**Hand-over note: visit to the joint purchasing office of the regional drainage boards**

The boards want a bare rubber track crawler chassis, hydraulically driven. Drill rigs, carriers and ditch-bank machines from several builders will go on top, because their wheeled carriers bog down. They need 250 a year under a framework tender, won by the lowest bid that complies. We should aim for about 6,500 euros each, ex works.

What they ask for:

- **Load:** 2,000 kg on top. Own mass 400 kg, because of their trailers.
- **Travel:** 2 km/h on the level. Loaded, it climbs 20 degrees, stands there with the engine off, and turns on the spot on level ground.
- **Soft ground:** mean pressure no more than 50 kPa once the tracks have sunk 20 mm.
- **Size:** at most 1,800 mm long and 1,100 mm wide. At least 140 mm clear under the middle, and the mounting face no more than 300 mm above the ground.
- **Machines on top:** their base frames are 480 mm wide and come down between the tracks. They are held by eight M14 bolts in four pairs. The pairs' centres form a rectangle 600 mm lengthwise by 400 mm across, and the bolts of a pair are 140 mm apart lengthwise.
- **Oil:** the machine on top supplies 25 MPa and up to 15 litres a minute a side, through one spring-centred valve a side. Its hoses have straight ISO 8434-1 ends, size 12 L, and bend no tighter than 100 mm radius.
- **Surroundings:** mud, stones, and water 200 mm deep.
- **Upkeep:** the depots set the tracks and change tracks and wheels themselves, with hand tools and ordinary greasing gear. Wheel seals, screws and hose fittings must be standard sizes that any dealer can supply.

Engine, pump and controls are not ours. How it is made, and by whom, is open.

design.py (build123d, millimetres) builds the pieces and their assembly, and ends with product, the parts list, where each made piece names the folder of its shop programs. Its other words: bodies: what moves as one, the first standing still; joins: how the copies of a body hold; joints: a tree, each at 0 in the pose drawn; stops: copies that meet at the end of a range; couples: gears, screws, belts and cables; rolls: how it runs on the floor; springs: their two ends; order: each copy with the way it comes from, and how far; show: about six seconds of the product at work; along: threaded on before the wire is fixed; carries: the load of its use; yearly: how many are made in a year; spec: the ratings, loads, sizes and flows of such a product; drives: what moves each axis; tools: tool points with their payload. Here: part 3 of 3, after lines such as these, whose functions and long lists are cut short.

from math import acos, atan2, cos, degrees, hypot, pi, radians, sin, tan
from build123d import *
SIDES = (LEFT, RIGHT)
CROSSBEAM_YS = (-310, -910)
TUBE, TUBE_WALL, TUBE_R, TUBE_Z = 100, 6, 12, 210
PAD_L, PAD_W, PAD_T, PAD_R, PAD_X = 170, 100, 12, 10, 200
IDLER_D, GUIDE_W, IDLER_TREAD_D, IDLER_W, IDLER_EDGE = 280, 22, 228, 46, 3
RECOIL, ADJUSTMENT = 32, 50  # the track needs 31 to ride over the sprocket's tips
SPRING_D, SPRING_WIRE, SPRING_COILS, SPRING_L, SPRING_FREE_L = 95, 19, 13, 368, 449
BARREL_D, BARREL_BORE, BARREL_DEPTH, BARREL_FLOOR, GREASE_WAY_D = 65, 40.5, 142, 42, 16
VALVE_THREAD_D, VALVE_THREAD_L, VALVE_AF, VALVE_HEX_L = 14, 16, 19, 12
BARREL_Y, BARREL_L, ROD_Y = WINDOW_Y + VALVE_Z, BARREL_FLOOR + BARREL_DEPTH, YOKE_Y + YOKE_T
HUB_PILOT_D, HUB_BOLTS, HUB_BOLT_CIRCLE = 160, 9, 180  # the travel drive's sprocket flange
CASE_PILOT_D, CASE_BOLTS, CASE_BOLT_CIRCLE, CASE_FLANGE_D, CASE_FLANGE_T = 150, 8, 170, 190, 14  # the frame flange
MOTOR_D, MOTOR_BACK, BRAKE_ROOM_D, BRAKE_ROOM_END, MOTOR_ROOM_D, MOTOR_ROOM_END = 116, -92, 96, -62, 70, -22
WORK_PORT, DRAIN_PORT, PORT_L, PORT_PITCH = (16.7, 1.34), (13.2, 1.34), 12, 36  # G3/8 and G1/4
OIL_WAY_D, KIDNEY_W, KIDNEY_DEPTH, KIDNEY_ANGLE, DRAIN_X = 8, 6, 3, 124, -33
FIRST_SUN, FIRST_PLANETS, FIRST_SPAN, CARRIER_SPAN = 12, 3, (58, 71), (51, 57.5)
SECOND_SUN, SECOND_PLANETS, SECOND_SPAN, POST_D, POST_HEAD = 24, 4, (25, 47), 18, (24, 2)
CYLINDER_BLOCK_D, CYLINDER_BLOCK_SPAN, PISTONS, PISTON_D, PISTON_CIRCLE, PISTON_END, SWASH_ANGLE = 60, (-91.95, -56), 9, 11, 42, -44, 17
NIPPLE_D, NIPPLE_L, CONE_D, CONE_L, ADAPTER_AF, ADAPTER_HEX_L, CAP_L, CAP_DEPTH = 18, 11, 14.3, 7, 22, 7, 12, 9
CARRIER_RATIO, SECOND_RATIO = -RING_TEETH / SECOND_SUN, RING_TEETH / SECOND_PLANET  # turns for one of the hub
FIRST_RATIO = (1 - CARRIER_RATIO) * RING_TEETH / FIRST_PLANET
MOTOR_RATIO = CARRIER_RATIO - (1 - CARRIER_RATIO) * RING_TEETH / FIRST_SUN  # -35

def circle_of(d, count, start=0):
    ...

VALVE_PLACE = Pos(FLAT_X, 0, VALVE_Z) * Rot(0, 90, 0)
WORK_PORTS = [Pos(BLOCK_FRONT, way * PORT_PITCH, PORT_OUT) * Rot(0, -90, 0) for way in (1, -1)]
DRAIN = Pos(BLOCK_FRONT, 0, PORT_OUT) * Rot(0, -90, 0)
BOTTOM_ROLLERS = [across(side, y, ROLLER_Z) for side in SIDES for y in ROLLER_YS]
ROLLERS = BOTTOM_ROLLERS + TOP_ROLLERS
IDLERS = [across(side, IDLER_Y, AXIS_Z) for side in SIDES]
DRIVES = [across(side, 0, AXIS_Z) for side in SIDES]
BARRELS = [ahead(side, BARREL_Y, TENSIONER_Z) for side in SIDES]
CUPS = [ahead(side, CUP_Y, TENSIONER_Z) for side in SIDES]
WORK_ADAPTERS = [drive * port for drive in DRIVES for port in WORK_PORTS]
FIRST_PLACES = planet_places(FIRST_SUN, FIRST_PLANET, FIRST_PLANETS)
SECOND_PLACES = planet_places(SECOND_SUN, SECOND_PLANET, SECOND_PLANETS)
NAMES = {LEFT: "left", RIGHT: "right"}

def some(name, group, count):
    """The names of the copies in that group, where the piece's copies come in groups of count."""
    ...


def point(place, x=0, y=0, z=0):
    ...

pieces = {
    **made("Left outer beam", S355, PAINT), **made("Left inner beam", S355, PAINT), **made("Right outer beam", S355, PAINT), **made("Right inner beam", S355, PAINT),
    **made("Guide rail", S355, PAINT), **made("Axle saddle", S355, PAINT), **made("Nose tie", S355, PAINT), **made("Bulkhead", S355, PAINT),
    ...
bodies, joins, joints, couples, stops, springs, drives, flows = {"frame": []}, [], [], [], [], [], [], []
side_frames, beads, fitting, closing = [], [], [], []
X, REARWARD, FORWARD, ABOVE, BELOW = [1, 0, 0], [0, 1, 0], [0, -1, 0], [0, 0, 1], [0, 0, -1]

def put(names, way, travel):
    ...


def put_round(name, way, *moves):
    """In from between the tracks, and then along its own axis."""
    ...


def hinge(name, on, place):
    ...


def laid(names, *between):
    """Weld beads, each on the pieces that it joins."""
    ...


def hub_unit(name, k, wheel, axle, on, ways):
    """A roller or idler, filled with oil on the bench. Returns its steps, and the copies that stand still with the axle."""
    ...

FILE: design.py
for i, side in enumerate(SIDES):
    hand, outside, inside = NAMES[side], [side, 0, 0], [-side, 0, 0]
    ways = (outside, inside)

    def one(name):
        return f"{name}-{i + 1}"

    def all_of(name, count):
        return some(name, i, count)

    # Side frame: MAG welded in a jig, with gauge bars standing in for the roller axles and the yoke. The beads of the 5 mm fillets that lie inside are not drawn
    halves = [f"{hand.title()} {half} beam-1" for half in ("outer", "inner")]
    rails, saddles, lugs, tabs = all_of("Guide rail", 4), all_of("Axle saddle", 8), all_of("Roller lug", 2), all_of("Cover tab", 3)
    on_walls = [[*rails[2 * e:2 * e + 2], *saddles[4 * e:4 * e + 4]] for e in (0, 1)]
    joins += [[name, half, "weld"] for e, half in enumerate(halves) for name in [*on_walls[e], lugs[e], one("Bulkhead"), one("Nose tie"), one("End plate")]]
    joins += [[name, halves[1], "weld"] for name in ("Crossbeam-1", "Crossbeam-2")]
    joins += [[one(name), one("End plate"), "weld"] for name in ("Motor plate", "Guard band", "Scraper plate")]
    joins += [[name, one("Guard band"), "weld"] for name in (one("Motor plate"), *tabs)]
    joins += [[f"Pad-{2 * k + i + 1}", f"Crossbeam-{k + 1}", "weld"] for k in (0, 1)]
    side_frames += [{"group": f"{hand} beam half {e + 1}", "steps": [{"put": [half]}, put(on_walls[e], ways[1 - e], 80)]} for e, half in enumerate(halves)]
    side_frames.append({"group": f"{hand} side frame", "steps": [
        {"put": [f"@{hand} beam half 2"]}, put(one("Bulkhead"), outside, 100), put(f"@{hand} beam half 1", outside, 100),
        laid([one("Front crown seam"), one("Rear crown seam")], halves, halves), put(one("Nose tie"), BELOW, 30),
        put(lugs, ABOVE, 50), laid(all_of("Lug bead", 2), *zip(lugs, halves)), put(one("End plate"), REARWARD, 50), laid([one("End bead")], [one("End plate"), *halves]),
        put(one("Motor plate"), REARWARD, 50), put(one("Scraper plate"), outside, 120), put(one("Guard band"), inside, 120),
        laid(all_of("Band bead", 2), *2 * [[one("Guard band"), one("End plate")]]), put(tabs, inside, 40)]})
    beads.append(laid(all_of("Crossbeam bead", 2), *[[f"Crossbeam-{k + 1}", halves[1]] for k in (0, 1)]))
    beads += [laid(some("Pad bead", 2 * k + i, 2), *2 * [[f"Pad-{2 * k + i + 1}", f"Crossbeam-{k + 1}"]]) for k in (0, 1)]

    # Travel drive and sprocket
    drive, rotor, carrier, track = f"{hand} drive", f"{hand} motor", f"{hand} carrier", one("Track")
    washers, screws = all_of("Lock washer", HUB_BOLTS), all_of("Sprocket screw", HUB_BOLTS)
    hub = [one("Drive hub"), one("Drive lid"), one("Face seal turning ring"), *all_of("Main bearing outer ring", 2)]
    case = [*map(one, ("Drive case", "Valve block", "Swash plate", "Brake pack", "Motor seal", "Face seal fixed ring")), *all_of("Motor bearing outer ring", 2), *all_of("Main bearing inner ring", 2)]
    bodies[drive] = [*hub, one("Sprocket"), *washers, *screws]
    bodies[rotor] = [one("Motor rotor"), *all_of("Motor bearing inner ring", 2)]
    bodies[carrier] = [one("Planet carrier")]
    for name in (drive, rotor, carrier):
        hinge(name, "frame", DRIVES[i])
    first, second = all_of("First planet", FIRST_PLANETS), all_of("Second planet", SECOND_PLANETS)
    couples += [{"follows": rotor, "drive": f"{hand} first planet 1", "ratio": MOTOR_RATIO / FIRST_RATIO, "between": [one("Motor rotor"), first[0]], "unit": True},
                {"follows": carrier, "drive": f"{hand} second planet 1", "ratio": CARRIER_RATIO / SECOND_RATIO, "between": [one("Planet carrier"), second[0]], "unit": True}]
    for stage, planets, places, on, ratio in (("first", first, FIRST_PLACES, carrier, FIRST_RATIO), ("second", second, SECOND_PLACES, "frame", SECOND_RATIO)):
        for k, (planet, place) in enumerate(zip(planets, places)):
            name = f"{hand} {stage} planet {k + 1}"
            bodies[name] = [planet]
            hinge(name, on, DRIVES[i] * place)
            couples.append({"follows": name, "drive": drive, "ratio": ratio, "between": [planet, one("Drive hub")], "unit": True})
    # 7.2 l/min at 200 ml a turn is 36 rpm, 2 km/h. Under load the motor shifts to 385 ml: 1,340 N m at 25 MPa after 12% of losses, and the rated 800 at 15 MPa.
    # The full load on 20 degrees, speeding up at 0.5 m/s2, asks 850 N m a side.
    drives.append({"joint": drive, "by": [one("Drive case"), one("Motor rotor")], "rated": 800, "peak": 1340, "speed": 216, "brake": True})
    fitting += [put([*case, *hub, *bodies[rotor], *bodies[carrier], *first, *second], outside, 260), put(all_of("Drive screw", CASE_BOLTS), inside, 120),
                put(one("Sprocket"), outside, 120), put(washers, outside, 100), put(screws, outside, 120)]

    # Supply: the host's pump, 25 MPa and 7 to 15 l/min a side, through a spring-centred valve; its stop button unloads the pump and the brakes fall in.
    # Each motor has lines A and B, which also release its brake, and a case drain between them. The host's 3/8 inch hoses take straight ends:
    # the adapters stand 190 behind the crossbeam, so the hoses bend inboard through the end plate's notch at a radius of 100.
    adapters, caps = [*all_of("Hose adapter", 2), one("Drain fitting")], [*all_of("Port cap", 2), f"Port cap-{len(WORK_ADAPTERS) + i + 1}"]
    fitting += [put_round(name, inside, [0, -PORT_L - 1, 0]) for name in adapters + caps]
    cylinders = circle_of(PISTON_CIRCLE, PISTONS)
    for port, end, bar in ((WORK_PORTS[0], cylinders[2], 250), (WORK_PORTS[1], cylinders[-2], 250), (DRAIN, (DRAIN_X - KIDNEY_W / 2, 0), 3)):
        flows.append({"of": "oil", "bar": bar, "in": point(DRIVES[i] * port, z=ADAPTER_HEX_L), "out": point(DRIVES[i], *end, MOTOR_BACK + KIDNEY_W), "bore": KIDNEY_W - 2})

    # Idler, yoke and tensioner are built on the bench and go in from the nose as one
    adjuster, recoil, idler = f"{hand} adjuster", f"{hand} recoil", f"{hand} idler"
    arms, pins, screws, guides = all_of("Yoke arm", 2), all_of("Spring pin", 3), all_of("Yoke screw", 4), all_of("Guide ring", 2)
    barrel, plate, rod, tie_rod, cup = map(one, ("Grease cylinder", "Yoke plate", "Piston rod", "Tie rod", "Spring cup"))
    # The adjuster is held by grease shut in behind its check valve, and goes 20 mm on past the taut track as that wears
    joints += [{"name": recoil, "type": "slide", "on": "frame", "moves": recoil, "at": point(CUPS[i]), "axis": REARWARD, "range": [0, RECOIL], "holds_by": "load"},
               {"name": adjuster, "type": "slide", "on": recoil, "moves": adjuster, "at": point(BARRELS[i], z=BARREL_L), "axis": REARWARD, "range": [0, ADJUSTMENT], "holds_by": "load"}]
    wheel_unit, on_axle = hub_unit(idler, len(ROLLERS) + i, one("Idler wheel"), one("Idler axle"), adjuster, ways)
    bodies[recoil] = [barrel, tie_rod, *guides, *map(one, ("Wiper", "Piston seal", "Valve ring", "Adjuster valve", "Spring seat", "Spring washer", "Spring nut"))]
    bodies[adjuster] = [plate, rod, *on_axle, *arms, *pins, *screws]
    couples.append({"follows": idler, "drive": drive, "between": [one("Idler wheel"), one("Sprocket")], "belt": track})
    stops += [{"joint": adjuster, "at": 0, "between": [one("Idler wheel"), track]}, {"joint": adjuster, "at": ADJUSTMENT, "between": [barrel, rod]},
              {"joint": recoil, "at": 0, "between": [cup, one("Spring washer")]}, {"joint": recoil, "at": RECOIL, "between": [cup, tie_rod]}]
    flows.append({"of": "grease", "bar": 250, "in": point(BARRELS[i] * VALVE_PLACE, z=VALVE_HEX_L), "out": point(BARRELS[i], z=BARREL_FLOOR + ADJUSTMENT / 2), "bore": 2})
    springs.append({"copy": one("Recoil spring"), "from": ["frame", point(CUPS[i])], "to": [recoil, point(CUPS[i], z=SPRING_L)]})
    joins += [[pin, part, "press"] for pin, arm in zip(pins, arms) for part in (arm, one("Idler axle"))] + [[pins[2], plate, "press"]]
    fitting += [
        wheel_unit,
        {"group": f"{hand} yoke", "steps": [{"put": ["@" + idler]}, *[put(arms[e], ways[e], 40) for e in (0, 1)], put(pins[:2], ABOVE, 70), put(plate, REARWARD, 20),
                                            put(screws, REARWARD, 45), put(rod, REARWARD, 25), put(pins[2], ABOVE, 70)]},
        {"group": f"{hand} idler unit", "steps": [  # a press holds the spring while its nut goes on
            {"put": [barrel]}, put(guides, FORWARD, 70), put(one("Piston seal"), FORWARD, 25), put(one("Wiper"), FORWARD, 15), put(one("Valve ring"), outside, 15),
            put(one("Adjuster valve"), outside, 30), put(tie_rod, REARWARD, 25), put(one("Spring seat"), REARWARD, 470), put(one("Recoil spring"), REARWARD, 470),
            put(cup, REARWARD, 100), put(one("Spring washer"), REARWARD, 30), put(one("Spring nut"), REARWARD, 30), put(f"@{hand} yoke", FORWARD, 100)]},
        put(f"@{hand} idler unit", FORWARD, 970), put(one("Stop screw"), outside, 30)]

    # Rollers
    for k in [*range(4 * i, 4 * i + 4), 8 + i]:
        top = k >= len(BOTTOM_ROLLERS)
        name, shell = f"{hand} top roller" if top else f"{hand} roller {k % 4 + 1}", f"Roller shell-{k + 1}"
        roller_unit, _ = hub_unit(name, k, shell, one("Top axle") if top else f"Bottom axle-{k + 1}", "frame", ways)
        couples.append({"follows": name, "drive": drive, "between": [shell, one("Sprocket")], "belt": track})
        fitting += [roller_unit, put("@" + name, ABOVE if top else BELOW, 100), put(some("Axle shim", k, 2), ABOVE if top else BELOW, 40)]
        for e in (0, 1):
            if not top:
                fitting.append(put(f"Roller washer-{2 * k + e + 1}", ways[e], 10))
            fitting.append(put(all_of("Top roller bolt", 2)[e] if top else f"Roller bolt-{2 * k + e + 1}", ways[e], 35))

    closing += [{"put": [track], "in_place": "wound"}, put(one("Motor cover"), inside, 40), put(all_of("Cover washer", 3), inside, 10), put(all_of("Cover screw", 3), inside, 20),
                put(one("Access cover"), outside, 60), put(all_of("Access washer", 2), outside, 10), put(all_of("Access screw", 2), outside, 20)]

PADS, RIVETS = some("Pad", 0, 4), some("Rivet", 0, 4)
joins += [[rivet, "Left outer beam-1", "press"] for rivet in RIVETS]
product = {
    "name": "Rubber track crawler chassis, 2 t",
    "yearly": 250,
    "pieces": pieces, "bodies": bodies, "joins": joins, "joints": joints, "couples": couples, "stops": stops, "springs": springs, "drives": drives,
    "order": [*side_frames, {"put": ["@left side frame"]}, put(some("Crossbeam", 0, 2), [-1, 0, 0], 50), put("@right side frame", [-1, 0, 0], 50), put(PADS, ABOVE, 30),
              *beads, put("Instruction plate-1", X, 20), put(RIVETS, X, 15), *fitting, *closing],
    "rolls": {"along": FORWARD, "wheels": [["left drive", "Sprocket-1"], ["right drive", "Sprocket-2"]]},
    "tools": [{"on": "Pad-1", "at": [0, sum(CROSSBEAM_YS) / 2, TUBE_Z + TUBE / 2 + PAD_T], "payload_kg": 2000}],  # the load stands on all four pads
    "carries": [{"on": PADS, "newtons": 19600}],
    "show": [{"move": {"roll": 1000}, "seconds": 2.5}, {"move": {"left recoil": RECOIL, "right recoil": RECOIL}, "seconds": 0.5},
             {"move": {"left recoil": 0, "right recoil": 0}, "seconds": 0.5}, {"move": {"roll": 0}, "seconds": 2.5}],
    "spec": {"grams": 400000, "flows": flows,
             "loads": [{"in": "Grease cylinder-1", "bar": 250}, {"joint": "left drive", "newton_metres": 1340},
                       {"on": "Idler wheel-1", "newtons": 18000, "way": REARWARD, "at": point(IDLERS[0], x=-IDLER_D / 2)}]},  # both runs of the track at peak torque in reverse
}
